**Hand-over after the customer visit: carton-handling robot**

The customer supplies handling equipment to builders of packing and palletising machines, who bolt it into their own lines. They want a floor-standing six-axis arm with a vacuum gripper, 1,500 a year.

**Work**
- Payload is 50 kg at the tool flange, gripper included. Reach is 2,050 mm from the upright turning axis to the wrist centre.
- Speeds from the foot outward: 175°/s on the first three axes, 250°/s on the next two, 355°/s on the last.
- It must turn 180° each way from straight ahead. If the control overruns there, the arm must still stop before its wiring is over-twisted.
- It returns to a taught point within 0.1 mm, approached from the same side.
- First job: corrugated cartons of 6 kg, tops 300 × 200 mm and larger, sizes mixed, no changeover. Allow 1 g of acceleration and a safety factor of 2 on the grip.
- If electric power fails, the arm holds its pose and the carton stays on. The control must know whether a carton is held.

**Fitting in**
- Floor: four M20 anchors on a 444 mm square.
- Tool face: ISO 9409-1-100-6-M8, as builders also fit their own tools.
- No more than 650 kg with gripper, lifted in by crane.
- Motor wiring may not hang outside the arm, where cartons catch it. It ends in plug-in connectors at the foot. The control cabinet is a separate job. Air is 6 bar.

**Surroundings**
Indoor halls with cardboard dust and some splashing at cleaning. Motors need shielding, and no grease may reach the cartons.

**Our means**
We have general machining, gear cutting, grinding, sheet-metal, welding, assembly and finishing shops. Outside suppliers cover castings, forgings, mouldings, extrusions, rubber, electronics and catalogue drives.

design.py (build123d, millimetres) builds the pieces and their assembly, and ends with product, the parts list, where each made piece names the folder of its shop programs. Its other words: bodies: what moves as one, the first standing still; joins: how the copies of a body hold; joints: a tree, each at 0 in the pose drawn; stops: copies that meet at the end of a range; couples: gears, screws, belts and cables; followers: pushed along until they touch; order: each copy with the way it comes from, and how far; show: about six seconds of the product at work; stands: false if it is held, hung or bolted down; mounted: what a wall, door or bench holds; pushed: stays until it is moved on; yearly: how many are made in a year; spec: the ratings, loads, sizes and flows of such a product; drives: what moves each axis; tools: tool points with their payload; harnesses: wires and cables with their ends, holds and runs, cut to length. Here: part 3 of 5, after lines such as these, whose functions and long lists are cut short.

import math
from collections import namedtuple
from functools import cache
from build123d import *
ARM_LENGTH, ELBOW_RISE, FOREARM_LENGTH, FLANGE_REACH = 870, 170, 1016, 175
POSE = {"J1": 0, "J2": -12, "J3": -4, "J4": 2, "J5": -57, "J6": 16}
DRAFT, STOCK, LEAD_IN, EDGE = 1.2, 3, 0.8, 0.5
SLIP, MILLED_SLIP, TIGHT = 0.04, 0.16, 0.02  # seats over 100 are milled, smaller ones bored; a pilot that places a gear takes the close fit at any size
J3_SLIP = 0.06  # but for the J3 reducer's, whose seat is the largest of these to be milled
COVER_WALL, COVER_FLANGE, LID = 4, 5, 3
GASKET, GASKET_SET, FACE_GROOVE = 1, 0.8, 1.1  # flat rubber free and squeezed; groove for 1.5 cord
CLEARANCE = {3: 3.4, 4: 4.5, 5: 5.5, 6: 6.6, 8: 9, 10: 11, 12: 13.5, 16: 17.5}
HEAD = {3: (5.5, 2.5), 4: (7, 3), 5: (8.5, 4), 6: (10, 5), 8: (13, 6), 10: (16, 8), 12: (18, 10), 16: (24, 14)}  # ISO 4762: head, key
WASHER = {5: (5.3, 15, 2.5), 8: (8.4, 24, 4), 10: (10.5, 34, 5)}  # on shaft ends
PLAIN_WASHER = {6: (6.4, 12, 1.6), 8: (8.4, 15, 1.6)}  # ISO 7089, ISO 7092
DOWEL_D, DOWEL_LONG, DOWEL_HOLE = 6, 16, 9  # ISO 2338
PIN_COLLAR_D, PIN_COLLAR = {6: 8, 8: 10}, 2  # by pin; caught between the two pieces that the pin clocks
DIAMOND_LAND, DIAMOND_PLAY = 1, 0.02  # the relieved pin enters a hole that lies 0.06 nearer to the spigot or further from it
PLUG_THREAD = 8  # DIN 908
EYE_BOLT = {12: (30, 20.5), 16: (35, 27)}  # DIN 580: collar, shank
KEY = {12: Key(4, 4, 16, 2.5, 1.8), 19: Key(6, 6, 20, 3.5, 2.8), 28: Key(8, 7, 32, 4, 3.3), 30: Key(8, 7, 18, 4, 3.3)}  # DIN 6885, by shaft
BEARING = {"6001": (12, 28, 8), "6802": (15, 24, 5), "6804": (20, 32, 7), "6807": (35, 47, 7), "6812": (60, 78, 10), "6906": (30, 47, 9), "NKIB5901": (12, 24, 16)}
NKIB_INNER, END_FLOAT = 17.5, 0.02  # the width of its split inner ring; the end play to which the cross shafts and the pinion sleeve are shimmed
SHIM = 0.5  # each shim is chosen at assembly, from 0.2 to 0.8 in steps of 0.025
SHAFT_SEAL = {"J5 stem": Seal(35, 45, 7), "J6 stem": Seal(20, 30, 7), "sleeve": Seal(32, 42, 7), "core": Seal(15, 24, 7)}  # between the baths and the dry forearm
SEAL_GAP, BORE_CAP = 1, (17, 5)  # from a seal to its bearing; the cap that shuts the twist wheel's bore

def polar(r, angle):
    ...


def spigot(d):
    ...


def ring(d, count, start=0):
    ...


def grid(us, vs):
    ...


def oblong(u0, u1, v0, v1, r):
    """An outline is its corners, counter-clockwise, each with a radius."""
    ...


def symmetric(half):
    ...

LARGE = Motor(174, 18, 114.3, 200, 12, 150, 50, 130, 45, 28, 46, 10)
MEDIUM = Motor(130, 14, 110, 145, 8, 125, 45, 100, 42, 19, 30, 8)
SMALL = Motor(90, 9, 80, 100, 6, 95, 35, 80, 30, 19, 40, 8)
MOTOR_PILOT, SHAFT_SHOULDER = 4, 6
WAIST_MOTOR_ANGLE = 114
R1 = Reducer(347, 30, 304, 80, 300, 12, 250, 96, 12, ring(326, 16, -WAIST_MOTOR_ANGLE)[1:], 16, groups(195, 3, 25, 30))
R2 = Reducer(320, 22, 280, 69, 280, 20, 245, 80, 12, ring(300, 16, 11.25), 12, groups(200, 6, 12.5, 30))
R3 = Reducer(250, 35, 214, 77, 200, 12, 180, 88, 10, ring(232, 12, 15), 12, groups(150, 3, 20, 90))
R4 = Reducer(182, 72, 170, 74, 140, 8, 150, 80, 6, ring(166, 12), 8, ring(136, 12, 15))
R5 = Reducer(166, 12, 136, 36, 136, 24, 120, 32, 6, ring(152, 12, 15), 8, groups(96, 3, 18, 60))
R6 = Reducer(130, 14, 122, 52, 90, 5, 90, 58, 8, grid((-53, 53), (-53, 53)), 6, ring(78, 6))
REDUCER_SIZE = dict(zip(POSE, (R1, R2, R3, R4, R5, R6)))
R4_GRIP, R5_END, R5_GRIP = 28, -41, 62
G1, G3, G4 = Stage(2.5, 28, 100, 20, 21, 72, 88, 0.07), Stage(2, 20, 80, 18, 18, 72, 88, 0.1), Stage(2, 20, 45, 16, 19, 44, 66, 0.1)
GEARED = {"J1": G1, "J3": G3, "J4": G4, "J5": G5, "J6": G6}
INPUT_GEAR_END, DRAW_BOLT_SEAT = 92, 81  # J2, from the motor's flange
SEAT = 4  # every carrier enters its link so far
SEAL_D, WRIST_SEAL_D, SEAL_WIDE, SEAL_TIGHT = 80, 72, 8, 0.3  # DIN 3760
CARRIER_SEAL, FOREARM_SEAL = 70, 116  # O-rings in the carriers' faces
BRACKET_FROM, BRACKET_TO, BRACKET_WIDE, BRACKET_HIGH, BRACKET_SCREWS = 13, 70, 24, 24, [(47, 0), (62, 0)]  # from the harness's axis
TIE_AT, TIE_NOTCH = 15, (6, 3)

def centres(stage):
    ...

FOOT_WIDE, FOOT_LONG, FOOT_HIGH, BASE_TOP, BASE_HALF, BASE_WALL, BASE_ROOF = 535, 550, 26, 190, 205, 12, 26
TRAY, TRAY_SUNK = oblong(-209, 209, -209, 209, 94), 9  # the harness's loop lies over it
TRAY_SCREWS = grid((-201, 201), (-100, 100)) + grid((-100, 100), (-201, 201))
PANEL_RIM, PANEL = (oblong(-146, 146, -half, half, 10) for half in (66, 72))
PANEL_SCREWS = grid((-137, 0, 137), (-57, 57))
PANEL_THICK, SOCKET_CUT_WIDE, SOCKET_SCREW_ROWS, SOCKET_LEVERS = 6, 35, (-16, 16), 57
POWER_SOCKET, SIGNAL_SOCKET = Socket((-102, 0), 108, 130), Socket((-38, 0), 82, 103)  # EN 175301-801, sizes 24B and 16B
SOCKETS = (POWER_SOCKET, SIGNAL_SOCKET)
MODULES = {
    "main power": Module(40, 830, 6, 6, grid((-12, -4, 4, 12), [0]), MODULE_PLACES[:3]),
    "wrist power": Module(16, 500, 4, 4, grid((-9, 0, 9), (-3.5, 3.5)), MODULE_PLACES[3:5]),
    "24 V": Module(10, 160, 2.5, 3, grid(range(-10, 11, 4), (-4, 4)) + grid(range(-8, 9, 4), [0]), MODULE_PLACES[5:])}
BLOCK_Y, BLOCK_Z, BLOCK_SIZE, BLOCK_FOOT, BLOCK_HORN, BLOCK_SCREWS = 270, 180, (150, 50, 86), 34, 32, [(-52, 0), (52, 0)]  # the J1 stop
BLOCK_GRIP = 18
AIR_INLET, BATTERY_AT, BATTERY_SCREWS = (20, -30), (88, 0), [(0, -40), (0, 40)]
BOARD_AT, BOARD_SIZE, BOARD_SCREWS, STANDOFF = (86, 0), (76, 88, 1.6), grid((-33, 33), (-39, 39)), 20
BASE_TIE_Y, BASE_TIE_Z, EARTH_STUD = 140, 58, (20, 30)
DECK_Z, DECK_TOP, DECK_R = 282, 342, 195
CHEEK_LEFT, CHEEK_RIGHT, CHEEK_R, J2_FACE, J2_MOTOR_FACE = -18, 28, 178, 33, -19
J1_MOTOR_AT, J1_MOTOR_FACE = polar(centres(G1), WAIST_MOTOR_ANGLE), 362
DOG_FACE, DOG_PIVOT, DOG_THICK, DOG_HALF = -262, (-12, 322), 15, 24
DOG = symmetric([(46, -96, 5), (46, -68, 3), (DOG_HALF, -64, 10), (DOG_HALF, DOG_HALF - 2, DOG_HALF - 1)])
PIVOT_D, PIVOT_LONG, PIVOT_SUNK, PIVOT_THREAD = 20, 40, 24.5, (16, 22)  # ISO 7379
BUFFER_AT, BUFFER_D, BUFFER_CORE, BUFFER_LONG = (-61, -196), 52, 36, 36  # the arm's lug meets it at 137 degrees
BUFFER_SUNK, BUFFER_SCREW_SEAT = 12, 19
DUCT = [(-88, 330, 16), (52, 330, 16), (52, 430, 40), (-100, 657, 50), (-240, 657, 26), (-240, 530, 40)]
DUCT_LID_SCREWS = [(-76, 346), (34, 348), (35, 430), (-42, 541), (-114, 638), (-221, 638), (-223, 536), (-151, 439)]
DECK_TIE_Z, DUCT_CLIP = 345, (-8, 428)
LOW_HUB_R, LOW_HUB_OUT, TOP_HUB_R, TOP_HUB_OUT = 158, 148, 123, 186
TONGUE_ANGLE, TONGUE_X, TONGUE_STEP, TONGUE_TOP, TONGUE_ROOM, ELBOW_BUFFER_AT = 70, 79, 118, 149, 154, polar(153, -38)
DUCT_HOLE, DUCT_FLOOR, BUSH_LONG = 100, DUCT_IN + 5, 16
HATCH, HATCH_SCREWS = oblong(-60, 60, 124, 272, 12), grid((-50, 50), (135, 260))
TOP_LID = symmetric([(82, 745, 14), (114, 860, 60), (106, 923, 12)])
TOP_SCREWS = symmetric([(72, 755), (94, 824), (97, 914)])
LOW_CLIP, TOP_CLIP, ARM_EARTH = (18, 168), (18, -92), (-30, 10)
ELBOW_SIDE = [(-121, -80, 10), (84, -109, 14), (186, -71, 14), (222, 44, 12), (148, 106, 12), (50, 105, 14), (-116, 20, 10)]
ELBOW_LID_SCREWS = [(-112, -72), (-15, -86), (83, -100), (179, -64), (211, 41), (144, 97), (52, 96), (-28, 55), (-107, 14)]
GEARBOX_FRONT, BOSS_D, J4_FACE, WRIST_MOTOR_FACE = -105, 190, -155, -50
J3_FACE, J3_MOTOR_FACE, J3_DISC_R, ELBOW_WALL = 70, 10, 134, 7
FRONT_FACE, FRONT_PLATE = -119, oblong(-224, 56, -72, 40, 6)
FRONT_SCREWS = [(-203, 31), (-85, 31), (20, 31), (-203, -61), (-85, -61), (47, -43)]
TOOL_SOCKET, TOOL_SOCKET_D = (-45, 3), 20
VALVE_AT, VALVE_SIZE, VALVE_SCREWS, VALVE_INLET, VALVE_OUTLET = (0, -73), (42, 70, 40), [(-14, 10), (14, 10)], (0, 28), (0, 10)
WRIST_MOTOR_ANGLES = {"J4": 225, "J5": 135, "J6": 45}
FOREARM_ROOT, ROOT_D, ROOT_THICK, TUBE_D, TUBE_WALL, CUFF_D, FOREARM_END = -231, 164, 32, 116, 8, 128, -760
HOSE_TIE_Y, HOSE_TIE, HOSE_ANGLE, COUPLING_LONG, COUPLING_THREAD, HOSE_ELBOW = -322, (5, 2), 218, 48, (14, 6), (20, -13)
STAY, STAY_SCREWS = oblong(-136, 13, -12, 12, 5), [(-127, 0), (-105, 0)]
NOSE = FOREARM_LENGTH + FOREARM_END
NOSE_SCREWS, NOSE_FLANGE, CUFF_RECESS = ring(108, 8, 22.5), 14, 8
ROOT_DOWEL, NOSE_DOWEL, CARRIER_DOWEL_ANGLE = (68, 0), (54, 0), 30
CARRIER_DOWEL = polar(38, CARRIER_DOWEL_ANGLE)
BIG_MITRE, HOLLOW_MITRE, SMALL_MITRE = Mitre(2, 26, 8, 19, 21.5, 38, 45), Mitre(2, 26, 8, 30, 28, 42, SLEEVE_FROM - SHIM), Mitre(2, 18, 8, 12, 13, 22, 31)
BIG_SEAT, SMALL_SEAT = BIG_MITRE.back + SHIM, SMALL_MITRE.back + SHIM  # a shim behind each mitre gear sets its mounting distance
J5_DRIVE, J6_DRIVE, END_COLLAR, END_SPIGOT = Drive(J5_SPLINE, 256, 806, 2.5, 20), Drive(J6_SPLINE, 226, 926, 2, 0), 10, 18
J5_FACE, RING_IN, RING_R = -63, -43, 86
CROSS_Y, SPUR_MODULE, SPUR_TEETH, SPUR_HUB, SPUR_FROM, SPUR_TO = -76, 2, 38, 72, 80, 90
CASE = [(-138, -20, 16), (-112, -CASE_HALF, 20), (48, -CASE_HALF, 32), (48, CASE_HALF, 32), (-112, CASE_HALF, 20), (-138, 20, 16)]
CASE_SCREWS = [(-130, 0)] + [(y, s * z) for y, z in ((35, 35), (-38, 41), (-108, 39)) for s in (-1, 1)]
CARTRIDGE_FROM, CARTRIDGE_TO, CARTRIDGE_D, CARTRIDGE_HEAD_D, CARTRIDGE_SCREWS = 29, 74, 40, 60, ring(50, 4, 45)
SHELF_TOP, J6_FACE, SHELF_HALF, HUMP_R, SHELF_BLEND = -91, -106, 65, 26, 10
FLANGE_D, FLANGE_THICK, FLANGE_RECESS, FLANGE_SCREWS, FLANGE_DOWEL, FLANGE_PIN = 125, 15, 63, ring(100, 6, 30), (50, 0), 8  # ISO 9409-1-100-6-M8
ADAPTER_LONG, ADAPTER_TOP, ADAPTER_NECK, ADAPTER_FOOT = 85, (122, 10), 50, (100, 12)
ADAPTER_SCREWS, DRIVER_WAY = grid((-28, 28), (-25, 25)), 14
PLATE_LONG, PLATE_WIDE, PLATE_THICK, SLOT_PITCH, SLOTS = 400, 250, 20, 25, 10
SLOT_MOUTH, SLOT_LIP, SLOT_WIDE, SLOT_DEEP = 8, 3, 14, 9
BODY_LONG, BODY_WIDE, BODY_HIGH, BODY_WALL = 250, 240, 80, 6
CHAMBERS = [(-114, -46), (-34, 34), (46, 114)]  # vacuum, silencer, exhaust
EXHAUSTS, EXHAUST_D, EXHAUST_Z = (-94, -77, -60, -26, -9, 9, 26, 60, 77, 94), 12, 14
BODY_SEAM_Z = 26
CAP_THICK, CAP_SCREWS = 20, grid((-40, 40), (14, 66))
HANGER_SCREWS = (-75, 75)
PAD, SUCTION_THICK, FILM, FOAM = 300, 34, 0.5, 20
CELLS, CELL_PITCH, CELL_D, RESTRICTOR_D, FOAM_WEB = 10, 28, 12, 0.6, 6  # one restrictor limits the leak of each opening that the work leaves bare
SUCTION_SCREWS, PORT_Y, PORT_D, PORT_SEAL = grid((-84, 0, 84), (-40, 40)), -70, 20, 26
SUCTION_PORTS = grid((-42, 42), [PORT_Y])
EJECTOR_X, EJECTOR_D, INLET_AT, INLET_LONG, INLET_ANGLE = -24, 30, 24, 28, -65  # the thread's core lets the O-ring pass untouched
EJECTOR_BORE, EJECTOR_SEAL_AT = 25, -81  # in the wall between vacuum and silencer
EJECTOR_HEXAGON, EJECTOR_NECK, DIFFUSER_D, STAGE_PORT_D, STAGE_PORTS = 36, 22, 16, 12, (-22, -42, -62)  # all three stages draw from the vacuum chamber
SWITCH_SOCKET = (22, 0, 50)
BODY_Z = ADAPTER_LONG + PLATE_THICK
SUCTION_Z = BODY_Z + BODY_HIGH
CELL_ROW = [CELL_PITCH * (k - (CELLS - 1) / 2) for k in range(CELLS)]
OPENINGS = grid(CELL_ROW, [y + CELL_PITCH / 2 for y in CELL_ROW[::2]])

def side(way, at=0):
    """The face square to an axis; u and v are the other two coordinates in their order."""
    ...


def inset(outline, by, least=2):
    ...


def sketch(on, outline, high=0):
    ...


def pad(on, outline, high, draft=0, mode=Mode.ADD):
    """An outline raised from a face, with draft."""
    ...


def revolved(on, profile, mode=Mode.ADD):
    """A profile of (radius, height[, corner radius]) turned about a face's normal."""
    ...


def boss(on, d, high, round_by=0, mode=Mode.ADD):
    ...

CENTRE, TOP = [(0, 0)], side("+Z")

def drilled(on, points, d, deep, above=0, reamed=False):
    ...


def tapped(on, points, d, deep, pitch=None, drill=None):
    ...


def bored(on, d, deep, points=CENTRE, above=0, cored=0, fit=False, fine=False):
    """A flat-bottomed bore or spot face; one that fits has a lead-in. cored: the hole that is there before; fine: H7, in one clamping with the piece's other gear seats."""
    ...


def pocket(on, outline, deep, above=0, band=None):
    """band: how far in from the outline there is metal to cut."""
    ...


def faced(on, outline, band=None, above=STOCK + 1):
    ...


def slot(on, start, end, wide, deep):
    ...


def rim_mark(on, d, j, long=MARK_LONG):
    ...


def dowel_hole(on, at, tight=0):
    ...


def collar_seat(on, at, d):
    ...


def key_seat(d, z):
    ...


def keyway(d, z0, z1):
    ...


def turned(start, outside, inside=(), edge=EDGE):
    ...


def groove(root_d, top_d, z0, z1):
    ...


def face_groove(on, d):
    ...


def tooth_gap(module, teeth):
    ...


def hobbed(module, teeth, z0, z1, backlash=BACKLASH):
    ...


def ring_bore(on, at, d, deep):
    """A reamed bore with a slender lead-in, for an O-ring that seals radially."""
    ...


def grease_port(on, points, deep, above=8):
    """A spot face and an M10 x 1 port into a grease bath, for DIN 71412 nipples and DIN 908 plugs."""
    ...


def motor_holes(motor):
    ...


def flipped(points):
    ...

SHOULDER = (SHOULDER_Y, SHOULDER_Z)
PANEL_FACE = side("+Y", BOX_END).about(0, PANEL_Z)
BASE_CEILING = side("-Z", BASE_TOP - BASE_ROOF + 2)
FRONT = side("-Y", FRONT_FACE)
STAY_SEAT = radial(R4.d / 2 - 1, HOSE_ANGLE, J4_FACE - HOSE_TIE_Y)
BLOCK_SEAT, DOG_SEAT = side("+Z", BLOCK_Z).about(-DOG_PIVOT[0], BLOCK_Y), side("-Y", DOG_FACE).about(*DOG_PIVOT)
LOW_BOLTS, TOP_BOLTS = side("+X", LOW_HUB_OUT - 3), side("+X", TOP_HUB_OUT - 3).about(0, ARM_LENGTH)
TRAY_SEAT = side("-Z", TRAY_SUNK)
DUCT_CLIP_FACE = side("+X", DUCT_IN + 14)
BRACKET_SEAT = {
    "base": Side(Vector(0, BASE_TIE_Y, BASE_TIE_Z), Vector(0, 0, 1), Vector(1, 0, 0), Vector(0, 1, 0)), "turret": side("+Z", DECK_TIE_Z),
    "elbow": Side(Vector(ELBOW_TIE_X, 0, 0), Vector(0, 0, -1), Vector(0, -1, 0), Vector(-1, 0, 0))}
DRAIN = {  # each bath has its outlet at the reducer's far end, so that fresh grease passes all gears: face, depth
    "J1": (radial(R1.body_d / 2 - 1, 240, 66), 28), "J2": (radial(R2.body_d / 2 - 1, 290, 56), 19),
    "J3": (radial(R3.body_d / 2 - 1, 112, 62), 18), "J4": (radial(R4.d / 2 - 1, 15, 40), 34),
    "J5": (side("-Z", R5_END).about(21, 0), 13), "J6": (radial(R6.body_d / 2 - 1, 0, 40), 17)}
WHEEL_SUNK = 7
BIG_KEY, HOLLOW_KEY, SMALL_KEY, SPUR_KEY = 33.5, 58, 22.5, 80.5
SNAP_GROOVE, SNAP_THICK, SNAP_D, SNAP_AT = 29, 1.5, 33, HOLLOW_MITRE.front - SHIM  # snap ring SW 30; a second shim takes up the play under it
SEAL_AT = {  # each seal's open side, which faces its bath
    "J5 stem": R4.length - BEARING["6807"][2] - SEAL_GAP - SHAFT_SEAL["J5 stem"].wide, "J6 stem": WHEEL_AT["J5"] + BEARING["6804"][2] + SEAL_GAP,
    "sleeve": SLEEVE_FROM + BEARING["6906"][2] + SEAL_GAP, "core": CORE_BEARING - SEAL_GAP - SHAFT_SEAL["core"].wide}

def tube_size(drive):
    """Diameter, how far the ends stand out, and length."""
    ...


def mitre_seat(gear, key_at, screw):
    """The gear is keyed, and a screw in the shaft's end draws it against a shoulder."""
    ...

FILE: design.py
def make_tool_flange():
    face, under = side("+Z"), SEAT - FLANGE_THICK
    with BuildPart() as flange:
        turned(-FLANGE_THICK, [(FLANGE_D, 0)], [(R6.carrier_d, under), (40, -7), (FLANGE_RECESS, 0)], LEAD_IN)
        bored(face, 11, 6.5, R6.out_holes)
        drilled(face.raised(-6.5), R6.out_holes, CLEARANCE[R6.out_screw], 5)
        tapped(face, FLANGE_SCREWS, 8, FLANGE_THICK + 3)
        drilled(face, [FLANGE_DOWEL], FLANGE_PIN, FLANGE_THICK + 0.5, reamed=True)
        drilled(face, [CARRIER_DOWEL], DOWEL_D - TIGHT, 0.5 - under, reamed=True)
        collar_seat(side("-Z", under), CARRIER_DOWEL, DOWEL_D)
        rim_mark(side("-Z", -FLANGE_THICK), FLANGE_D, "J6")
    return flange.part


# ---- Lids
def sheet(outline, thick, holes, windows=()):
    with BuildPart() as plate:
        pad(TOP, outline, thick)
        for points, d in holes:
            with Locations(*points):
                Hole(d / 2)
        for window in windows:
            pad(TOP, window, thick, mode=Mode.SUBTRACT)
    return plate.part


def make_elbow_lid():
    return sheet(inset(ELBOW_SIDE, 0.5), LID, [(ELBOW_LID_SCREWS, CLEARANCE[6])])


def make_duct_lid():
    return sheet(inset(DUCT, 6), LID, [(DUCT_LID_SCREWS, CLEARANCE[5])])


def make_arm_hatch():
    return sheet(HATCH, LID, [(HATCH_SCREWS, CLEARANCE[6])])


def make_arm_top_lid():
    return sheet(TOP_LID, LID, [(TOP_SCREWS, CLEARANCE[6])])


def make_wrist_lid():
    return sheet(CASE, LID, [(CASE_SCREWS, CLEARANCE[4])])


def make_harness_tray():
    return sheet(TRAY, LID, [(TRAY_SCREWS, CLEARANCE[5])])


def make_hose_stay():
    return sheet(STAY, LID, [(STAY_SCREWS, CLEARANCE[5]), (CENTRE, COUPLING_THREAD[0] + 0.5)])


def make_stop_dog():
    return sheet(DOG, DOG_THICK, [(CENTRE, PIVOT_D + 0.5)])


def make_stop_block():
    long, wide, high = BLOCK_SIZE
    with BuildPart() as block:
        pad(TOP, oblong(-long / 2, long / 2, -wide / 2, wide / 2, 0), high)
        for s in (-1, 1):
            pocket(side("+Z", high), oblong(*sorted((s * BLOCK_HORN / 2, s * (long / 2 + 12))), -wide / 2 - 12, wide / 2 + 12, 11), high - BLOCK_FOOT)
        bored(side("+Z", BLOCK_FOOT), HEAD[16][0] + 2, BLOCK_FOOT - BLOCK_GRIP, BLOCK_SCREWS)
        drilled(side("+Z", BLOCK_GRIP), BLOCK_SCREWS, CLEARANCE[16], BLOCK_GRIP + 0.5)
    return block.part


def make_stop_bush():
    return round_part(-BUFFER_SUNK, [(BUFFER_CORE - SLIP, BUFFER_LONG)], [(CLEARANCE[16], BUFFER_SCREW_SEAT), (HEAD[16][0] + 1, BUFFER_LONG)])


def make_wrist_gasket():
    return sheet(CASE, GASKET, [(CASE_SCREWS, CLEARANCE[4])], [oblong(CROSS_Y - 40, 40, -35, 35, 30)])


def make_cable_bracket():
    x, (notch, deep) = BRACKET_FROM, TIE_NOTCH
    with BuildPart() as bracket:
        pad(side("+Y", -BRACKET_WIDE / 2), [(x, 0, 2 * LID), (BRACKET_TO, 0, 0), (BRACKET_TO, LID, 0), (x + LID, LID, LID), (x + LID, BRACKET_HIGH, 0), (x, BRACKET_HIGH, 0)], BRACKET_WIDE)
        with Locations(*BRACKET_SCREWS):
            Hole(CLEARANCE[6] / 2)
        with Locations((x, -BRACKET_WIDE / 2, TIE_AT), (x, BRACKET_WIDE / 2, TIE_AT)):
            Box(4 * LID, 2 * deep, notch, mode=Mode.SUBTRACT)
    return bracket.part


def shifted(points, by):
    return [(u + by[0], v + by[1]) for u, v in points]


def make_front_plate():
    return sheet(FRONT_PLATE, LID, [(FRONT_SCREWS, CLEARANCE[6]), ([TOOL_SOCKET], TOOL_SOCKET_D + 0.3), (shifted(VALVE_SCREWS, VALVE_AT), CLEARANCE[4]), (shifted([VALVE_INLET], VALVE_AT), 16)])


def socket_screws(size):
    return grid(SOCKET_SCREW_ROWS, (-size.span / 2, size.span / 2))


SOCKET_HOLES = [p for size in SOCKETS for p in shifted(socket_screws(size), size.at)]


def panel_blank():
    w = SOCKET_CUT_WIDE
    return sheet(PANEL, PANEL_THICK, [(PANEL_SCREWS, CLEARANCE[6])], [oblong(x - w / 2, x + w / 2, y - h / 2, y + h / 2, 2) for (x, y), h, _ in SOCKETS] + [oblong(BATTERY_AT[0] - 8, BATTERY_AT[0] + 8, -6, 6, 2)])


def make_connector_panel():
    face = side("+Z", PANEL_THICK)
    with BuildPart() as panel:
        add(panel_blank())
        for points, d, pitch in ((SOCKET_HOLES + shifted(BATTERY_SCREWS, BATTERY_AT), 4, None), (shifted(BOARD_SCREWS, BOARD_AT), 3, None), ([EARTH_STUD], 6, None), ([AIR_INLET], 16, 1)):
            tapped(face, points, d, PANEL_THICK + 2, pitch, PANEL_THICK + 4)
    return panel.part


def make_encoder_board():
    w, h, thick = BOARD_SIZE
    return sheet(oblong(-w / 2, w / 2, -h / 2, h / 2, 0), thick, [(BOARD_SCREWS, 3.2)])


# ---- Gripper
def make_tool_adapter():
    (top_d, top), (foot_d, foot) = ADAPTER_TOP, ADAPTER_FOOT
    with BuildPart() as adapter:
        turned(-5, [(FLANGE_RECESS - SLIP, 0), (top_d, top), (foot_d, ADAPTER_LONG)], edge=LEAD_IN)
        groove(ADAPTER_NECK, foot_d, top, ADAPTER_LONG - foot)
        drilled(side("-Z"), FLANGE_SCREWS, CLEARANCE[8], top + 1)
        drilled(side("-Z"), [FLANGE_DOWEL], FLANGE_PIN - TIGHT, top + 2, reamed=True)
        collar_seat(side("-Z"), FLANGE_DOWEL, FLANGE_PIN)
        tapped(side("+Z", ADAPTER_LONG), ADAPTER_SCREWS, 8, foot + 3)
        for x, y in FLANGE_SCREWS:
            slot(side("+Z", ADAPTER_LONG), (1.2 * x, 1.2 * y), (x, y), DRIVER_WAY, foot + 1)
    return adapter.part


def plate_section():
    with BuildSketch(Plane.YZ) as section:
        with Locations((0, PLATE_THICK / 2)):
            RectangleRounded(PLATE_WIDE, PLATE_THICK, 1.5)
        with GridLocations(SLOT_PITCH, 0, SLOTS, 1):
            with Locations((0, PLATE_THICK - SLOT_LIP / 2)):
                Rectangle(SLOT_MOUTH, SLOT_LIP + 1, mode=Mode.SUBTRACT)
            with Locations((0, PLATE_THICK - (SLOT_LIP + SLOT_DEEP) / 2)):
                RectangleRounded(SLOT_WIDE, SLOT_DEEP - SLOT_LIP, 1, mode=Mode.SUBTRACT)
    return section.sketch


CAP_X = (BODY_LONG + CAP_THICK) / 2 + GASKET_SET
HANGERS = grid((-CAP_X, CAP_X), HANGER_SCREWS)


def make_slotted_plate():
    with BuildPart() as plate:
        extrude(plate_section(), PLATE_LONG / 2, both=True)
        bored(side("+Z", PLATE_THICK), 15, SLOT_DEEP + 1, ADAPTER_SCREWS)
        drilled(side("+Z", PLATE_THICK), ADAPTER_SCREWS + HANGERS, CLEARANCE[8], PLATE_THICK + 0.5)
    return plate.part


def body_section():
    with BuildSketch(Plane.YZ) as section:
        with Locations((0, BODY_HIGH / 2)):
            RectangleRounded(BODY_WIDE, BODY_HIGH, 3)
        with Locations((BODY_WIDE / 2, BODY_SEAM_Z)):
            Circle(1.5, mode=Mode.SUBTRACT)
        for y0, y1 in CHAMBERS:
            with Locations(((y0 + y1) / 2, BODY_HIGH / 2)):
                RectangleRounded(y1 - y0, BODY_HIGH - 2 * BODY_WALL, 2, mode=Mode.SUBTRACT)
    return section.sketch


EJECTOR_AT = (EJECTOR_X, BODY_HIGH / 2)


def make_gripper_body():
    back, under = side("-Y", -BODY_WIDE / 2), side("+Z", BODY_HIGH)
    with BuildPart() as body:
        extrude(body_section(), BODY_LONG / 2 + 1, both=True)
        for way, x in (("+X", BODY_LONG / 2), ("-X", -BODY_LONG / 2)):
            faced(side(way, x), oblong(-BODY_WIDE / 2, BODY_WIDE / 2, 0, BODY_HIGH, 3), above=2)
            tapped(side(way, x), CAP_SCREWS, 6, 16)
        drilled(side("+Y", BODY_WIDE / 2), grid(EXHAUSTS, [EXHAUST_Z]), EXHAUST_D, BODY_WALL + 2)
        tapped(back, [EJECTOR_AT], EJECTOR_D, BODY_WALL + 4, 1.5)
        ring_bore(side("-Y", CHAMBERS[0][1]), EJECTOR_AT, EJECTOR_BORE, CHAMBERS[2][0] - CHAMBERS[0][1] + 1)
        tapped(under, SUCTION_SCREWS, 6, 16)
        drilled(under, SUCTION_PORTS, PORT_D, BODY_WALL + 1)
        bored(under, PORT_SEAL + 1, FACE_GROOVE, SUCTION_PORTS)
    return body.part


CAP_PLUG = (CAP_THICK / 2, 18)


def make_end_cap():
    outside = side("+X", CAP_THICK)
    with BuildPart() as cap:
        pad(side("+X"), oblong(-BODY_WIDE / 2, BODY_WIDE / 2, 0, BODY_HIGH, 0), CAP_THICK)
        bored(outside, 11, 7, CAP_SCREWS)
        drilled(outside.raised(-7), CAP_SCREWS, CLEARANCE[6], CAP_THICK - 6.5)
        tapped(side("-Z"), grid([CAP_THICK / 2], HANGER_SCREWS), 8, 18)
        for way, s in (("+Y", 1), ("-Y", -1)):  # gauge ports
            tapped(side(way, s * BODY_WIDE / 2), [CAP_PLUG], 10, PLUG_THREAD + 2, 1, 22)
        drilled(side("-X"), grid((16 - BODY_WIDE / 2, BODY_WIDE / 2 - 16), [CAP_PLUG[1]]), 4, CAP_THICK / 2)
    return cap.part


def make_cap_gasket():
    return sheet(oblong(-BODY_WIDE / 2, BODY_WIDE / 2, 0, BODY_HIGH, 3), GASKET, [(CAP_SCREWS, CLEARANCE[6])], [oblong(y0, y1, BODY_WALL, BODY_HIGH - BODY_WALL, 2) for y0, y1 in CHAMBERS])


CHANNEL_DEEP, SUCTION_SUNK = 10, 9


def make_suction_plate():
    under = side("+Z", SUCTION_THICK)
    with BuildPart() as plate:
        pad(TOP, oblong(-PAD / 2, PAD / 2, -PAD / 2, PAD / 2, 0), SUCTION_THICK)
        for x in CELL_ROW:
            slot(under, (x, CELL_ROW[0]), (x, CELL_ROW[-1]), CELL_D, CHANNEL_DEEP)
        slot(under, (CELL_ROW[0], PORT_Y), (CELL_ROW[-1], PORT_Y), PORT_D, CHANNEL_DEEP)
        drilled(under.raised(-CHANNEL_DEEP), SUCTION_PORTS, PORT_D - 6, SUCTION_THICK - CHANNEL_DEEP + 0.2)
        bored(under, 13, SUCTION_SUNK, SUCTION_SCREWS)
        drilled(under.raised(-SUCTION_SUNK), SUCTION_SCREWS, CLEARANCE[6], SUCTION_THICK - SUCTION_SUNK + 0.5)
    return plate.part


def make_restrictor_sheet():
    return sheet(oblong(-PAD / 2, PAD / 2, -PAD / 2, PAD / 2, 2), FILM, [(OPENINGS, RESTRICTOR_D)])


def make_foam_pad():
    """Each opening has one restrictor, at its middle."""
    w, h = (CELL_PITCH - FOAM_WEB) / 2, CELL_PITCH - FOAM_WEB / 2
    return sheet(oblong(-PAD / 2, PAD / 2, -PAD / 2, PAD / 2, 2), FOAM, [], [oblong(x - w, x + w, y - h, y + h, 5) for x, y in OPENINGS])


# ---- Bought units
def round_part(start, outside, inside=(), edge=EDGE):
    with BuildPart() as part:
        turned(start, outside, inside, edge)
    return part.part


def motor_outline(motor, corner):
    half = motor.flange / 2
    return symmetric([(corner, -half, 3), (half, -corner, 3), (half, corner, 3), (corner, half, 3)])


def waisted(motor):
    """The frame's corners are cut back for the flange screws."""
    return motor_outline(motor, (motor.circle / 2 - HEAD[motor.screw][0] / 2 - 1) * math.sqrt(2) - motor.flange / 2)


def motor_frame(motor):
    with BuildPart() as frame:
        pad(TOP, motor_outline(motor, 0.39 * motor.flange), -motor.thick)
        pad(TOP, waisted(motor), -motor.body)
        turned(-1, [(motor.pilot - SLIP, MOTOR_PILOT)], edge=0.3)
        groove(motor.pilot - 2.4, motor.pilot, 1, 3)
        bored(side("+Z", MOTOR_PILOT), motor.shaft_d + 6.1, motor.thick + MOTOR_PILOT)
        bored(side("-Z", -motor.body), 0.5 * motor.flange + 1, motor.body - motor.thick)
        drilled(TOP, motor_holes(motor), CLEARANCE[motor.screw], motor.thick)
    return frame.part


def motor_rotor(motor):
    with BuildPart() as rotor:
        turned(-motor.body - motor.brake, [(motor.shaft_d, -motor.body + 0.1), (0.5 * motor.flange, -motor.thick - 0.1), (motor.shaft_d + 6, SHAFT_SHOULDER), (motor.shaft_d, motor.shaft)])
        key_seat(motor.shaft_d, (SHAFT_SHOULDER + motor.shaft) / 2)
        tapped(side("+Z", motor.shaft), CENTRE, motor.end_screw, 2.5 * motor.end_screw)
    return rotor.part


def motor_brake(motor):
    with BuildPart() as brake:
        pad(side("+Z", -motor.body), inset(waisted(motor), 1), -motor.brake)
        Hole(motor.shaft_d / 2 + 0.05, motor.body + motor.brake)
    return brake.part


def motor_sockets(motor):
    """Mouth, way out and size of the power socket and of the encoder socket."""
    end = -motor.body - motor.brake - motor.cap
    if motor is SMALL:
        return [((0, s * 14, end - 10), (0, 0, -1), d) for s, d in ((1, 18), (-1, 14))]
    return [((motor.flange / 2 + 19, s * 18, end + motor.cap - 4), (0, 0, 1), d) for s, d in ((1, 26), (-1, 14))]


def motor_encoder(motor):
    back = side("-Z", -motor.body - motor.brake)
    with BuildPart() as cap:
        pad(back, [(*p, 6) for p in ring(motor.cap_d, 8, 22.5)], motor.cap, 3)
        for at, out, d in motor_sockets(motor):
            with Locations(Plane(at, z_dir=out)):
                Cylinder(d / 2, 30, align=(Align.CENTER, Align.CENTER, Align.MAX))
            if at[0]:
                boss(side("+X").about(at[1], at[2] - 18), d - 4, at[0])
    return cap.part


def sleeve_size(stage):
    """Bore, journal and flange of a hollow reducer's input sleeve."""
    return stage.bore - (6 if stage is G4 else 8), stage.bore + 8, stage.circle + 14


def carrier_steps(r, play=0):
    d = r.pilot_d - 24 + play
    return [(d, r.body - 36 - play / 2), (d + 8, r.body - 30 + play / 2), (d, r.body - 24 - play / 2), (spigot(r.carrier_d) + play, r.body)]


def drain_port(j):
    face, deep = DRAIN[j]
    grease_port(face, CENTRE, deep, 2)


def reducer_case(j):
    r = REDUCER_SIZE[j]
    with BuildPart() as case:
        turned(-r.pilot, [(r.pilot_d - (J3_SLIP if r is R3 else SLIP), 0), *[(r.d, r.flange)] * (r is not R6), (r.body_d, r.body)], carrier_steps(r, 0.1), 0.8)
        if r is R6:
            pad(TOP, oblong(-r.d / 2, r.d / 2, -r.d / 2, r.d / 2, 11), r.flange)
            bored(side("+Z", r.flange), r.pilot_d - 23.9, r.flange)
        groove(r.pilot_d - 2.4, r.pilot_d, -3.5, -1.5)
        if r is R4:
            bored(side("+Z", r.body), 11, r.body - R4_GRIP, r.holes)
            pocket(STAY_SEAT, inset(STAY, -3), 0, 2)
            tapped(STAY_SEAT, STAY_SCREWS, 5, 9)
            rim_mark(side("+Z", r.flange), r.d, j)
        else:
            rim_mark(side("+Z", r.body), r.body_d, j)
        drain_port(j)
        drilled(side("-Z"), r.holes, CLEARANCE[r.screw], r.flange)
    return case.part


def reducer_carrier(r, inside):
    with BuildPart() as carrier:
        turned(-min(6, r.pilot - 2), [*carrier_steps(r)[:-1], (spigot(r.carrier_d), r.length)], inside, 0.8)
        tapped(side("+Z", r.length), r.out_holes, r.out_screw, 1.5 * r.out_screw + 6)
        if r in (R4, R6):
            dowel_hole(side("+Z", r.length), ROOT_DOWEL if r is R4 else CARRIER_DOWEL)
    return carrier.part


def hollow_carrier(r, stage):
    bore, journal, _ = sleeve_size(stage)
    with BuildPart() as carrier:
        add(reducer_carrier(r, [(journal + 0.1, 19.9), (journal + 10.1, 30.1), (bore - 2 + (stage is G4) * 3, r.length)]))
        face_groove(side("+Z", r.length), FOREARM_SEAL if stage is G4 else CARRIER_SEAL)
        if stage is G4:
            _, seat, wide = BEARING["6807"]
            bored(side("+Z", r.length), SHAFT_SEAL["J5 stem"].seat, r.length - SEAL_AT["J5 stem"])
            bored(side("+Z", r.length), seat - TIGHT, wide, fit=True)
    return carrier.part


def reducer_sleeve(stage):
    bore, journal, flange = sleeve_size(stage)
    with BuildPart() as sleeve:
        turned(-stage.seat - 4, [(stage.bore - SLIP, -stage.seat), (flange, -6.1), (journal, 20), (journal + 10, 30)], [(bore, 30)])
        tapped(side("-Z", -stage.seat), ring(stage.circle, 6), 6, 10.5, drill=10.8)
    return sleeve.part


def make_shoulder_input_gear():
    end = INPUT_GEAR_END
    with BuildPart() as gear:
        turned(SHAFT_SHOULDER, [(46, end - 24), (42, end)])
        bored(side("-Z", SHAFT_SHOULDER), LARGE.shaft_d, LARGE.shaft - 2, fit=True)
        keyway(LARGE.shaft_d, SHAFT_SHOULDER, LARGE.shaft)
        Hole(CLEARANCE[LARGE.end_screw] / 2)
        bored(side("+Z", end), HEAD[LARGE.end_screw][0] + 1, end - DRAW_BOLT_SEAT)
        hobbed(2, 19, end - 22, end)
    return gear.part


def solid_carrier(r, d, floor):
    with BuildPart() as carrier:
        add(reducer_carrier(r, ()))
        bored(side("-Z", -6), d, floor + 6)
    return carrier.part


def make_bend_reducer_case():
    with BuildPart() as case:
        revolved(TOP, [(R5.body_d / 2, -R5.body, 6), (R5.body_d / 2, -R5.flange), (R5.d / 2, -R5.flange, 2), (R5.d / 2, 0), (spigot(R5.pilot_d) / 2, 0),
                       (spigot(R5.pilot_d) / 2, R5.pilot, 1), (R5.carrier_d / 2 + 0.05, R5.pilot), (R5.carrier_d / 2 + 0.05, -30.05), (58.05, -30.05), (58.05, -R5.body)])
        groove(R5.pilot_d - 2.4, R5.pilot_d, 4, 6)
        drilled(TOP, R5.holes, CLEARANCE[R5.screw], R5.flange)
        rim_mark(side("+Z", R5.pilot), R5.pilot_d, "J5", 3.5)
    return case.part


def make_bend_reducer_carrier():
    with BuildPart() as carrier:
        turned(R5_END, [(60, R5_END + 3), (116, -30), (spigot(R5.carrier_d), R5.length)], edge=0.8)
        bored(side("+Z", R5.length), 48, 15)
        drain_port("J5")
        drilled(DRAIN["J5"][0], CENTRE, 8, R5.length - R5_END)
        face_groove(side("+Z", R5.length), CARRIER_SEAL)
        bored(side("+Z", R5.length), 30.1, 59.1)
        bored(side("-Z", R5_END), 14, R5.length - R5_GRIP - R5_END, R5.out_holes)
        drilled(side("+Z", R5.length), R5.out_holes, CLEARANCE[R5.out_screw], R5_GRIP)
    return carrier.part


def make_bend_reducer_input():
    with BuildPart() as shaft:
        turned(BIG_MITRE.front + 0.5, [(BIG_MITRE.bore, BIG_SEAT), (30, 90)], edge=0.3)
        mitre_seat(BIG_MITRE, BIG_KEY, 8)
    return shaft.part


def make_twist_reducer_input():
    with BuildPart() as shaft:
        turned(SMALL_MITRE.front + 0.5, [(SMALL_MITRE.bore, SMALL_SEAT), (24, 60)], edge=0.3)
        mitre_seat(SMALL_MITRE, SMALL_KEY, 5)
    return shaft.part


def mitre_gear(gear):
    """A straight mitre gear, with its cone's apex at the origin."""
    r, step = gear.module * gear.teeth / 2, gear.module / math.sqrt(2)
    toe, bore = 1 - gear.face / (r * math.sqrt(2)), gear.bore / 2
    lip = min(gear.front, toe * (r + 1.4 * step))
    recess = [(SNAP_D / 2 + 1, gear.front), (SNAP_D / 2 + 1, lip)] if gear is HOLLOW_MITRE else []
    heel_r = max(gear.hub_d / 2 + 1, r - 2 * gear.module)
    with BuildPart() as mitre:
        revolved(TOP, [(bore, gear.front), *recess, (2 * r * toe - lip, lip), (toe * (r + step), toe * (r - step)), (r + step, r - step), (heel_r, 2 * r - heel_r), (gear.hub_d / 2, 2 * r - heel_r),
                       (gear.hub_d / 2, gear.back - 1), (1.22 * bore, gear.back - 1), (1.22 * bore, gear.back), (bore + 0.4, gear.back), (bore, gear.back - 0.4)])
        heel = Plane((0, 0, 2 * r), (1, 0, -1), (1, 0, 1)) * tooth_gap(gear.module, gear.teeth * math.sqrt(2)).face()
        gap = Solid.make_loft([heel.outer_wire().transform_geometry(Matrix([[k, 0, 0, 0], [0, k, 0, 0], [0, 0, k, 0]])) for k in (toe - 0.05, 1.05)])
        with PolarLocations(0, gear.teeth, 180 / gear.teeth):
            add(gap, mode=Mode.SUBTRACT)
        keyway(gear.bore, max(gear.front, gear.back - 24), gear.back)
    return mitre.part


@cache
def make_screw(d, long):
    head, key = HEAD[d]
    with BuildPart() as screw:
        turned(-long, [(d, 0), (head, d)], edge=min(0.1 * d, 0.6))
        with BuildSketch(Plane.XY.offset(d)):
            RegularPolygon(key / 2, 6, major_radius=False)
        extrude(amount=-0.55 * d, mode=Mode.SUBTRACT)
    return screw.part


@cache
def make_washer(d):
    bore, outside, thick = WASHER[d]
    return round_part(0, [(outside, thick)], [(bore, thick)], 0)


@cache
def make_plain_washer(d):
    bore, outside, thick = PLAIN_WASHER[d]
    return round_part(0, [(outside, thick)], [(bore, thick)], 0)


@cache
def make_shim(bore, outside):
    return round_part(0, [(outside, SHIM)], [(bore, SHIM)], 0)


def make_wave_washer(wave):
    """One turn with a gap."""
    strip, rise = oblong(wave.bore / 2, wave.outside / 2, -wave.thick / 2, wave.thick / 2, 0), (wave.free - wave.thick) / 2
    with BuildPart() as washer:
        loft([Rot(0, 0, a) * sketch(side("-Y").about(0, rise * math.cos(math.radians(wave.waves * a))), strip) for a in range(9, 360, 9)])
    return washer.part


@cache
def make_dowel(d):
    return round_part(0, [(d, DOWEL_LONG)], (), d / 10)


def make_diamond_pin(d):
    """The free half bears on two lands only, along Y: it clocks a piece that its spigot centres."""
    r, land, half = d / 2, DIAMOND_LAND / 2, DOWEL_LONG / 2
    waist = land + r * math.tan(math.radians(30))
    collar = [(PIN_COLLAR_D[d] / 2, half), (PIN_COLLAR_D[d] / 2, half + PIN_COLLAR), (r, half + PIN_COLLAR)]
    relief = [(land, -r, 0), (r + 1, -r, 0), (r + 1, r, 0), (land, r, 0), (waist, 0, 0)]
    with BuildPart() as pin:
        revolved(TOP, [(0, 0), (r - LEAD_IN, 0), (r - DIAMOND_PLAY / 2, LEAD_IN), (r - DIAMOND_PLAY / 2, half), *collar, (r, DOWEL_LONG - EDGE), (r - EDGE, DOWEL_LONG), (0, DOWEL_LONG)])
        for s in (1, -1):
            pad(TOP, [(s * u, s * v, 0) for u, v, _ in relief], half, mode=Mode.SUBTRACT)
    return pin.part


def make_earth_stud():
    with BuildPart() as stud:
        turned(-9, [(6, 0), (11, 1.5)], edge=0.3)
        hexagon(10, 1.5, 5.5)
    return stud.part


@cache
def make_key(d):
    with BuildPart() as key:
        with BuildSketch(Plane.YZ.offset(d / 2 - KEY[d].sunk)):
            SlotOverall(KEY[d].long, KEY[d].wide, rotation=90)
        extrude(amount=KEY[d].high)
    return key.part


@cache
def make_bearing_ring(name, outer):
    bore, outside, wide = BEARING[name]
    if name == "NKIB5901" and not outer:
        wide = NKIB_INNER
    race = bore + 0.44 * (outside - bore)
    return round_part(0, [(outside if outer else race, wide)], [(race + 0.1 if outer else bore, wide)], 0.3)


@cache
def make_o_ring(bore_d):
    with BuildPart() as o_ring:
        Torus(bore_d / 2 - 0.45, 0.75)
    return o_ring.part


def make_lip_seal(shaft, seat, wide):
    r, out, wall = shaft / 2, (seat + SEAL_TIGHT) / 2, min((seat - shaft) / 6, 2)
    with BuildPart() as seal:
        revolved(TOP, [(r - 0.3, 2), (r + wall, 1), (r + 1.5 * wall, wide - wall), (out - wall, wide - wall), (out - wall, 0), (out, 0), (out, wide, 0.5), (r + 1, wide)])
    return seal.part


def make_bore_cap():
    d, wide = BORE_CAP
    with BuildPart() as cap:
        turned(0, [(d + SEAL_TIGHT, wide)])
        bored(side("-Z"), d - 3, wide - 1.5)
    return cap.part

def make_circlip():
    with BuildPart() as clip:
        turned(SNAP_AT - SNAP_THICK, [(SNAP_D, SNAP_AT)], [(SNAP_GROOVE, SNAP_AT)], 0)
        pad(TOP, oblong(-20, 0, -2, 2, 0), SNAP_AT + 1, mode=Mode.SUBTRACT)
    return clip.part


def hexagon(flats, z0, z1):
    pad(side("+Z", z0), [(*p, 0) for p in ring(flats / math.cos(math.pi / 6), 6)], z1 - z0)


def make_grease_nipple():
    with BuildPart() as nipple:
        turned(-5.5, [(10, 1), (4.5, 6.5), (6.5, 10.5)], edge=0.4)
        hexagon(11, 0, 3)
    return nipple.part


def make_screw_plug():
    with BuildPart() as plug:
        turned(-PLUG_THREAD, [(10, 0), (14, 3)])
        pad(side("+Z", 3), [(*p, 0) for p in ring(5.8, 6)], -5, mode=Mode.SUBTRACT)
    return plug.part


def make_eye_bolt():
    collar, shank = EYE_BOLT[16]
    with BuildPart() as eye:
        revolved(TOP, [(0, -shank), (7, -shank), (8, 1 - shank), (8, 0), (collar / 2, 0), (collar / 2, 5), (9, 12), (0, 12)])
        with Locations(Plane((0, 0, 30.5), z_dir=(0, 1, 0))):
            Torus(24.5, 7)
    return eye.part


def make_stop_sleeve():
    return round_part(0, [(BUFFER_D, BUFFER_LONG - 1)], [(BUFFER_CORE - 0.6, BUFFER_LONG - 1)], 0)


def make_pivot_screw():
    d, long = PIVOT_THREAD
    with BuildPart() as screw:
        turned(-long, [(d, 0), (PIVOT_D - SLIP, PIVOT_LONG), (30, PIVOT_LONG + 14)])
        pad(side("+Z", PIVOT_LONG + 14), [(*p, 0) for p in ring(11.6, 6)], -8, mode=Mode.SUBTRACT)
    return screw.part


CLIP_WIDE, CLIP_BAND, CLIP_LEGS = 15, 2.5, 2


def clip_centre(d):
    return -d / 2 - 9, 0, d / 2 + CLIP_BAND


@cache
def make_clip(d):
    x, _, z = clip_centre(d)
    with BuildPart() as clip:
        pad(TOP, oblong(x, 8, -CLIP_WIDE / 2, CLIP_WIDE / 2, 0), CLIP_LEGS)
        Hole(3.2)
        with BuildSketch(Plane.XZ):
            with Locations((x, z)):
                Circle(z - 0.1)
                Circle(d / 2, mode=Mode.SUBTRACT)
        extrude(amount=CLIP_WIDE / 2, both=True)
    return clip.part


def make_cable_bush(hole):
    r, out = hole / 2 - 5, (hole + SEAL_TIGHT) / 2
    with BuildPart() as bush:
        revolved(TOP, [(r, -BUSH_LONG, 3), (out, -BUSH_LONG, 1), (out, 0), (out + 4, 0), (out + 4, 3, 1), (r, 3, 6)])
    return bush.part


def heavy_socket(size, cavities):
    w, h, half = SOCKET_CUT_WIDE, size.cut, size.span / 2
    with BuildPart() as socket:
        for s in (-1, 1):  # locking levers
            pad(side("+Z", 16), oblong(-SOCKET_LEVERS / 2, SOCKET_LEVERS / 2, *sorted((s * (half - 29.5), s * (half + 12.5))), 5), 9)
        pocket(side("+Z", 25), oblong(-21, 21, -half - 6.5, half + 6.5, 2), 9)
        pad(TOP, oblong(-21.5, 21.5, -half - 5, half + 5, 4), 4)
        pad(TOP, oblong(-21.5, 21.5, 5 - half, half - 5, 4), 29)
        pad(TOP, oblong(0.5 - w / 2, w / 2 - 0.5, 0.5 - h / 2, h / 2 - 0.5, 2), -12)
        pocket(side("+Z", 29), oblong(-18, 18, 8.5 - half, half - 8.5, 3), 12)
        for points, d in cavities:
            drilled(side("+Z", 17), points, d, 8)
        drilled(side("+Z", 4), socket_screws(size), CLEARANCE[4], 4)
    return socket.part


def make_power_socket():
    return heavy_socket(POWER_SOCKET, [(shifted(module.contacts, (0, v)), module.cavity) for module in MODULES.values() for v in module.places])


def make_panel_socket():
    return heavy_socket(SIGNAL_SOCKET, [(grid(range(-9, 10, 6), range(-27, 28, 6)), 3)])


def make_battery_box():
    with BuildPart() as box:
        pad(TOP, oblong(-12, 12, -46, 46, 5), 4)
        pad(TOP, oblong(-36, 36, -33, 33, 6), 64)
        pad(TOP, oblong(-6, 6, -4, 4, 1), -PANEL_THICK - 2)
        drilled(side("+Z", 4), BATTERY_SCREWS, CLEARANCE[4], 4)
    return box.part


def make_air_bulkhead():
    with BuildPart() as fitting:
        turned(-18, [(14, -8), (16, 16)])
        hexagon(19, 0, 6)
        Hole(2)
    return fitting.part


def make_standoff():
    with BuildPart() as post:
        turned(-PANEL_THICK, [(3, 1)], edge=0.3)
        hexagon(5.5, 0, STANDOFF)
        tapped(side("+Z", STANDOFF), CENTRE, 3, 8)
    return post.part


def make_tool_socket():
    return round_part(-LID - 12, [(TOOL_SOCKET_D, 0), (34, 5), (28, 22), (16, 30)], edge=1)


def make_socket_nut():
    with BuildPart() as nut:
        hexagon(27, 0, 4)
        Hole(TOOL_SOCKET_D / 2)
    return nut.part


def make_solenoid_valve():
    w, h, thick = VALVE_SIZE
    with BuildPart() as valve:
        pad(TOP, oblong(-w / 2, w / 2, -12, h / 2, 3), 20)
        pad(TOP, oblong(-6, w / 2 - 2, -h / 2, 0, 4), thick)
        with Locations(VALVE_INLET):
            Cylinder(6, 22, align=(Align.CENTER, Align.CENTER, Align.MAX))
        boss(side("+Y", h / 2).about(*VALVE_OUTLET), 18, 10)
        drilled(side("+Z", 20), VALVE_SCREWS, CLEARANCE[4], 20)
        drilled(side("-Z", -22), [VALVE_INLET], 6, 36)
        drilled(side("+Y", h / 2 + 10), [VALVE_OUTLET], 5, 17)
    return valve.part


def make_ejector():
    long = BODY_WIDE / 2 + CHAMBERS[2][0] + 12
    with BuildPart() as ejector:
        turned(-long, [(EJECTOR_BORE - 0.2, -BODY_WALL), (EJECTOR_D, 1), (EJECTOR_NECK, INLET_AT + 12)])
        groove(EJECTOR_BORE - 2.4, EJECTOR_BORE, EJECTOR_SEAL_AT - 1, EJECTOR_SEAL_AT + 1)
        hexagon(EJECTOR_HEXAGON, 0, 8)
        boss(side("+X").about(0, INLET_AT), 19, INLET_LONG, 1)
        pad(side("+Z", INLET_AT + 11), oblong(-26, 14, -15, 15, 3), 28)  # vent valve and vacuum switch
        boss(side("+X").about(*SWITCH_SOCKET[1:]), 9, SWITCH_SOCKET[0])
        drilled(side("-Z", -long), CENTRE, 6, long + INLET_AT + 4)
        drilled(side("+X", INLET_LONG), [(0, INLET_AT)], 7, INLET_LONG + 4)
        drilled(side("-Z", -long), CENTRE, DIFFUSER_D, long + STAGE_PORTS[0] + 8)
        drilled(side("+X", EJECTOR_BORE / 2), grid([0], STAGE_PORTS), STAGE_PORT_D, EJECTOR_BORE)
    return ejector.part


def make_hose_tie():
    wide, thick = HOSE_TIE
    return round_part(-wide / 2, [(TUBE_D + 2 * thick, wide / 2)], [(TUBE_D, wide / 2)], 0.3)


def make_hose_coupling():
    d, long = COUPLING_THREAD
    with BuildPart() as coupling:
        turned(-long, [(d, LID + 1), (16, 14), (23, 36), (18, COUPLING_LONG)])
        hexagon(19, LID, LID + 5)
        Hole(3)
    return coupling.part


def make_hose_elbow():
    (d, long), (reach, z) = COUPLING_THREAD, HOSE_ELBOW
    with BuildPart() as elbow:
        turned(z - 9, [(18, 0)])
        boss(side("-Y").about(0, z), 13, reach, 1)
        bored(TOP, d, long + 2)
        drilled(TOP, CENTRE, 6, 3 - z)
        drilled(side("-Y", -reach), [(0, z)], 5, reach)
    return elbow.part


# ---- Where the links stand
BASE = Location()
TURRET = Rot(0, 0, POSE["J1"])
ARM = TURRET * Pos(0, *SHOULDER) * Rot(POSE["J2"], 0, 0)
ELBOW = ARM * Pos(0, 0, ARM_LENGTH) * Rot(-POSE["J3"], 0, 0)
FOREARM = ELBOW * Pos(0, 0, ELBOW_RISE) * Rot(0, -POSE["J4"], 0)
WRIST_CENTRE = FOREARM * Pos(0, -FOREARM_LENGTH, 0)
WRIST = WRIST_CENTRE * Rot(-POSE["J5"], 0, 0)
TOOL = WRIST * Pos(0, -FLANGE_REACH, 0) * Rot(90, 0, POSE["J6"])


def on(link, face, at=(0, 0), high=0, turn=0):
    return link * face.plane(*at, high).location * Rot(0, 0, turn)


def row(link, face, points, high=0):
    return [link * place for place in face.places(points, high)]


def meshing(teeth, mate_teeth, towards, mate_turn=0):
    """How far a gear is turned to mesh with its mate, from which it lies in the direction given."""
    return towards + 180 + 180 / teeth - (mate_turn - towards) * mate_teeth / teeth


REDUCER = {  # Z points along each joint
    "J1": on(TURRET, side("-Z", DECK_Z)), "J2": on(TURRET, side("+X", J2_FACE), SHOULDER), "J3": on(ELBOW, side("+X", J3_FACE)),
    "J4": on(ELBOW, side("-Y", J4_FACE), (0, ELBOW_RISE)), "J5": on(WRIST, side("+X", J5_FACE)), "J6": on(WRIST, side("-Y", J6_FACE))}
CARRIER = {
    "J1": on(BASE, side("-Z", DECK_Z)), "J2": on(ARM, side("+X", J2_FACE)), "J3": on(ARM, side("+X", J3_FACE), (0, ARM_LENGTH)),
    "J4": on(FOREARM, side("-Y", J4_FACE)), "J5": on(WRIST_CENTRE, side("+X", J5_FACE)), "J6": TOOL * Pos(0, 0, -FLANGE_REACH - J6_FACE)}
GEARS, SHAFTS, STUBS = on(ELBOW, side("-Y", WRIST_MOTOR_FACE), (0, ELBOW_RISE)), on(FOREARM, side("-Y", WRIST_MOTOR_FACE)), on(WRIST_CENTRE, side("+Y"))
STAGE = {"J1": G1, "J3": G3, "J4": G4}
DRIVES = {"Bend": J5_DRIVE, "Twist": J6_DRIVE}
DRIVE_TUBES = {name: STUBS * Pos(0, 0, drive.near + tube_size(drive)[1]) for name, drive in DRIVES.items()}
SPLINE_ENDS = {name: [on(STUBS, side("+Z", drive.near)), on(STUBS, side("-Z", drive.far))] for name, drive in DRIVES.items()}
SLEEVE = {"J1": REDUCER["J1"], "J3": REDUCER["J3"], "J4": CARRIER["J4"]}
WHEEL = {j: SLEEVE[j] * Pos(0, 0, -g.seat - g.wide) for j, g in STAGE.items()}
MOTOR = {"J1": LARGE, "J2": LARGE, "J3": MEDIUM, "J4": SMALL, "J5": SMALL, "J6": SMALL}
MOTOR_SEAT = {"J1": on(TURRET, side("-Z", J1_MOTOR_FACE), J1_MOTOR_AT), "J2": on(TURRET, side("+X", J2_MOTOR_FACE), SHOULDER), "J3": on(ELBOW, side("+X", J3_MOTOR_FACE), (centres(G3), 0)),
              **{j: GEARS * Pos(*polar(centres(G4), a)) for j, a in WRIST_MOTOR_ANGLES.items()}}
SOCKET_TURN = {"J1": 180, "J2": -90, "J3": 0, "J4": 0, "J5": 0, "J6": 90}
PINION_TURN = {"J1": meshing(G1.pinion, G1.wheel, -WAIST_MOTOR_ANGLE), "J2": 0, "J3": meshing(G3.pinion, G3.wheel, 0), **{j: meshing(GEARED[j].pinion, GEARED[j].wheel, a, POSE["J4"]) for j, a in WRIST_MOTOR_ANGLES.items()}}
FRAME = {j: MOTOR_SEAT[j] * Rot(0, 0, SOCKET_TURN[j]) for j in MOTOR}
ROTOR = {j: MOTOR_SEAT[j] * Rot(0, 0, PINION_TURN[j]) for j in MOTOR}
HALF_TOOTH = 180 / SMALL_MITRE.teeth
LOWER_TURN = meshing(SPUR_TEETH, SPUR_TEETH, 180, HALF_TOOTH + POSE["J5"])
TRUNNION, CARTRIDGE = on(WRIST_CENTRE, side("+X")), on(WRIST, side("+X"), (CROSS_Y, 0))
UPPER_CROSS, LOWER_CROSS = TRUNNION * Rot(0, 0, HALF_TOOTH), CARTRIDGE * Rot(0, 0, LOWER_TURN)
J5_INPUT = on(WRIST_CENTRE, side("-X"), turn=180 / BIG_MITRE.teeth)
J6_INPUT = on(WRIST, side("-Y", CROSS_Y), turn=HALF_TOOTH + 180 - LOWER_TURN)
BLOCK, SWING = on(BASE, BLOCK_SEAT), on(TURRET, DOG_SEAT)
BUFFERS = {"turret": REDUCER["J2"] * Pos(*BUFFER_AT), "elbow": REDUCER["J3"] * Pos(*ELBOW_BUFFER_AT)}
BUSHES = [on(BASE, side("-Z", BASE_TOP - BASE_ROOF)), on(ARM, side("+X", TOP_HUB_OUT), (0, ARM_LENGTH))]
PANEL_AT, FRONT_AT = on(BASE, PANEL_FACE), on(ELBOW, FRONT)
EARTHS = [on(PANEL_AT, side("-Z"), EARTH_STUD), on(ARM, LOW_BOLTS, ARM_EARTH)]
BOARD = on(PANEL_AT, side("-Z", -STANDOFF), BOARD_AT)
VALVE = FRONT_AT * Pos(*VALVE_AT, LID)
GRIPPER = TOOL * Pos(0, 0, BODY_Z)
END_CAPS = [GRIPPER * Rot(0, 0, a) * Pos(BODY_LONG / 2 + GASKET_SET, 0, 0) for a in (0, 180)]
EJECTOR = on(GRIPPER, side("-Y", -BODY_WIDE / 2), EJECTOR_AT, turn=INLET_ANGLE)
HOSE_STAY = on(REDUCER["J4"], STAY_SEAT)
BRACKETS = {body: on(link, BRACKET_SEAT[body]) for body, link in (("base", BASE), ("turret", TURRET), ("elbow", ELBOW))}
CLIPS = {  # body, bundle diameter, place
    "duct clip": ("turret", 22, on(TURRET, DUCT_CLIP_FACE, DUCT_CLIP, turn=35)),
    "low clip": ("arm", 22, on(ARM, LOW_BOLTS, LOW_CLIP)), "top clip": ("arm", 30, on(ARM, TOP_BOLTS, TOP_CLIP))}

# ---- Fasteners and bearings by joint: body, size, places
# Screws are class 12.9; those in joints, stops and on turning shafts are set with thread locker.
# M8 screws in or on cast aluminium are tightened to 25 N m, about 17 kN, and the elbow buffer's M16 to 160 N m, about 60 kN.
SMALL_MITRES = {"upper cross": UPPER_CROSS, "lower cross": LOWER_CROSS, "J6 input": J6_INPUT, "J6 shaft": STUBS}
END_WASHERS = {
    **{f"{j} pinion": (f"{j} rotor", MOTOR[j].end_screw, [ROTOR[j] * Pos(0, 0, MOTOR[j].shaft + 1)]) for j in GEARED},
    "J5 input mitre": ("J5 input", 8, [on(J5_INPUT, side("-Z", BIG_MITRE.front))]),
    **{f"{body} mitre": (body, 5, [on(place, side("-Z", SMALL_MITRE.front))]) for body, place in SMALL_MITRES.items()},
    **{f"{body} spur": (body, 5, [place * Pos(0, 0, SPUR_TO)]) for body, place in (("upper cross", UPPER_CROSS), ("lower cross", LOWER_CROSS))}}
HEAD_WASHERS = {
    "J4 carrier": ("forearm", 8, row(CARRIER["J4"], TOP, R4.out_holes, R4.length + ROOT_THICK - SEAT)),
    "nose": ("forearm", 8, row(WRIST_CENTRE, side("-Y", NOSE - NOSE_FLANGE), NOSE_SCREWS)),
    "suction plate": ("tool", 6, row(TOOL, TOP, SUCTION_SCREWS, SUCTION_Z + SUCTION_THICK - SUCTION_SUNK))}
ON_WASHERS = {name: [place * Pos(0, 0, PLAIN_WASHER[d][2]) for place in places] for name, (_, d, places) in HEAD_WASHERS.items()}
DOWELS = {
    "root": ("forearm", DOWEL_D, [CARRIER["J4"] * Pos(*ROOT_DOWEL, R4.length - DOWEL_LONG / 2)]), "nose": ("forearm", DOWEL_D, [STUBS * Pos(*NOSE_DOWEL, NOSE - DOWEL_LONG / 2)])}
DIAMOND_PIN = CARRIER["J6"] * Pos(*CARRIER_DOWEL, R6.length - DOWEL_LONG / 2) * Rot(0, 0, CARRIER_DOWEL_ANGLE)  # pressed into the tool flange with its lands square to the radius
ADAPTER_PIN = TOOL * Pos(*FLANGE_DOWEL, -DOWEL_LONG / 2)  # and this one into the adapter
SCREWS = {
    "J1 carrier": ("base", (16, 45), row(BASE, BASE_CEILING, flipped(R1.out_holes))),
    "J1 case": ("turret", (12, 50), row(REDUCER["J1"], TOP, R1.holes, R1.flange)),
    "J2 case": ("turret", (12, 40), row(REDUCER["J2"], TOP, R2.holes, R2.flange)),
    "J2 carrier": ("arm", (12, 50), row(ARM, LOW_BOLTS, R2.out_holes)),
    "J3 carrier": ("arm", (12, 45), row(ARM, TOP_BOLTS, R3.out_holes)),
    "J3 case": ("elbow", (10, 55), row(REDUCER["J3"], TOP, R3.holes, R3.flange)),
    "J4 case": ("elbow", (6, 40), row(REDUCER["J4"], TOP, R4.holes, R4_GRIP)),
    "J4 carrier": ("forearm", (8, 45), ON_WASHERS["J4 carrier"]),
    "nose": ("forearm", (8, 40), ON_WASHERS["nose"]),
    "J5 carrier": ("forearm", (8, 80), row(CARRIER["J5"], side("-Z", R5.length - R5_GRIP), R5.out_holes)),
    "J5 case": ("wrist", (6, 25), row(REDUCER["J5"], side("-Z", -R5.flange), R5.holes)),
    "J6 case": ("wrist", (8, 30), row(REDUCER["J6"], TOP, R6.holes, R6.flange)),
    "J6 carrier": ("tool", (6, 16), row(TOOL, TOP, R6.out_holes, -6.5)),
    "trunnion": ("forearm", (4, 35), row(TRUNNION, TOP, CARTRIDGE_SCREWS, CARTRIDGE_TO)),
    "cartridge": ("wrist", (4, 12), row(CARTRIDGE, TOP, CARTRIDGE_SCREWS, CARTRIDGE_TO)),
    **{f"{j} motor": ("turret" if m is LARGE else "elbow", (m.screw, {12: 35, 8: 25, 6: 20}[m.screw]), row(FRAME[j], side("-Z", -m.thick), motor_holes(m))) for j, m in MOTOR.items()},
    **{f"{j} wheel": (f"{j} input", (6, 16 if g is G4 else 20), row(WHEEL[j], side("-Z", WHEEL_SUNK), ring(g.circle, 6))) for j, g in STAGE.items()},
    **{name: (body, (d, {10: 25, 8: 20, 5: 10}[d]), [places[0] * Pos(0, 0, WASHER[d][2])]) for name, (body, d, places) in END_WASHERS.items()},
    **{name: (body, (6, 10), [place * Pos(0, 0, CLIP_LEGS)]) for name, (body, _, place) in CLIPS.items()},
    **{f"{body} bracket": (body, (6, 12), row(place, TOP, BRACKET_SCREWS, LID)) for body, place in BRACKETS.items()},
    "panel": ("base", (6, 16), row(PANEL_AT, TOP, PANEL_SCREWS, PANEL_THICK)),
    "sockets": ("base", (4, 8), row(PANEL_AT, TOP, SOCKET_HOLES + shifted(BATTERY_SCREWS, BATTERY_AT), PANEL_THICK + 4)),
    "board": ("base", (3, 6), row(BOARD, TOP, BOARD_SCREWS, BOARD_SIZE[2])),
    "stop block": ("base", (16, 45), row(BLOCK, TOP, BLOCK_SCREWS, BLOCK_GRIP)),
    **{f"{body} buffer": (body, (16, 55), [place * Pos(0, 0, BUFFER_SCREW_SEAT)]) for body, place in BUFFERS.items()},
    "tray": ("base", (5, 10), row(BASE, TRAY_SEAT, TRAY_SCREWS, LID)),
    "J2 input gear": ("J2 rotor", (LARGE.end_screw, 55), [ROTOR["J2"] * Pos(0, 0, DRAW_BOLT_SEAT)]),
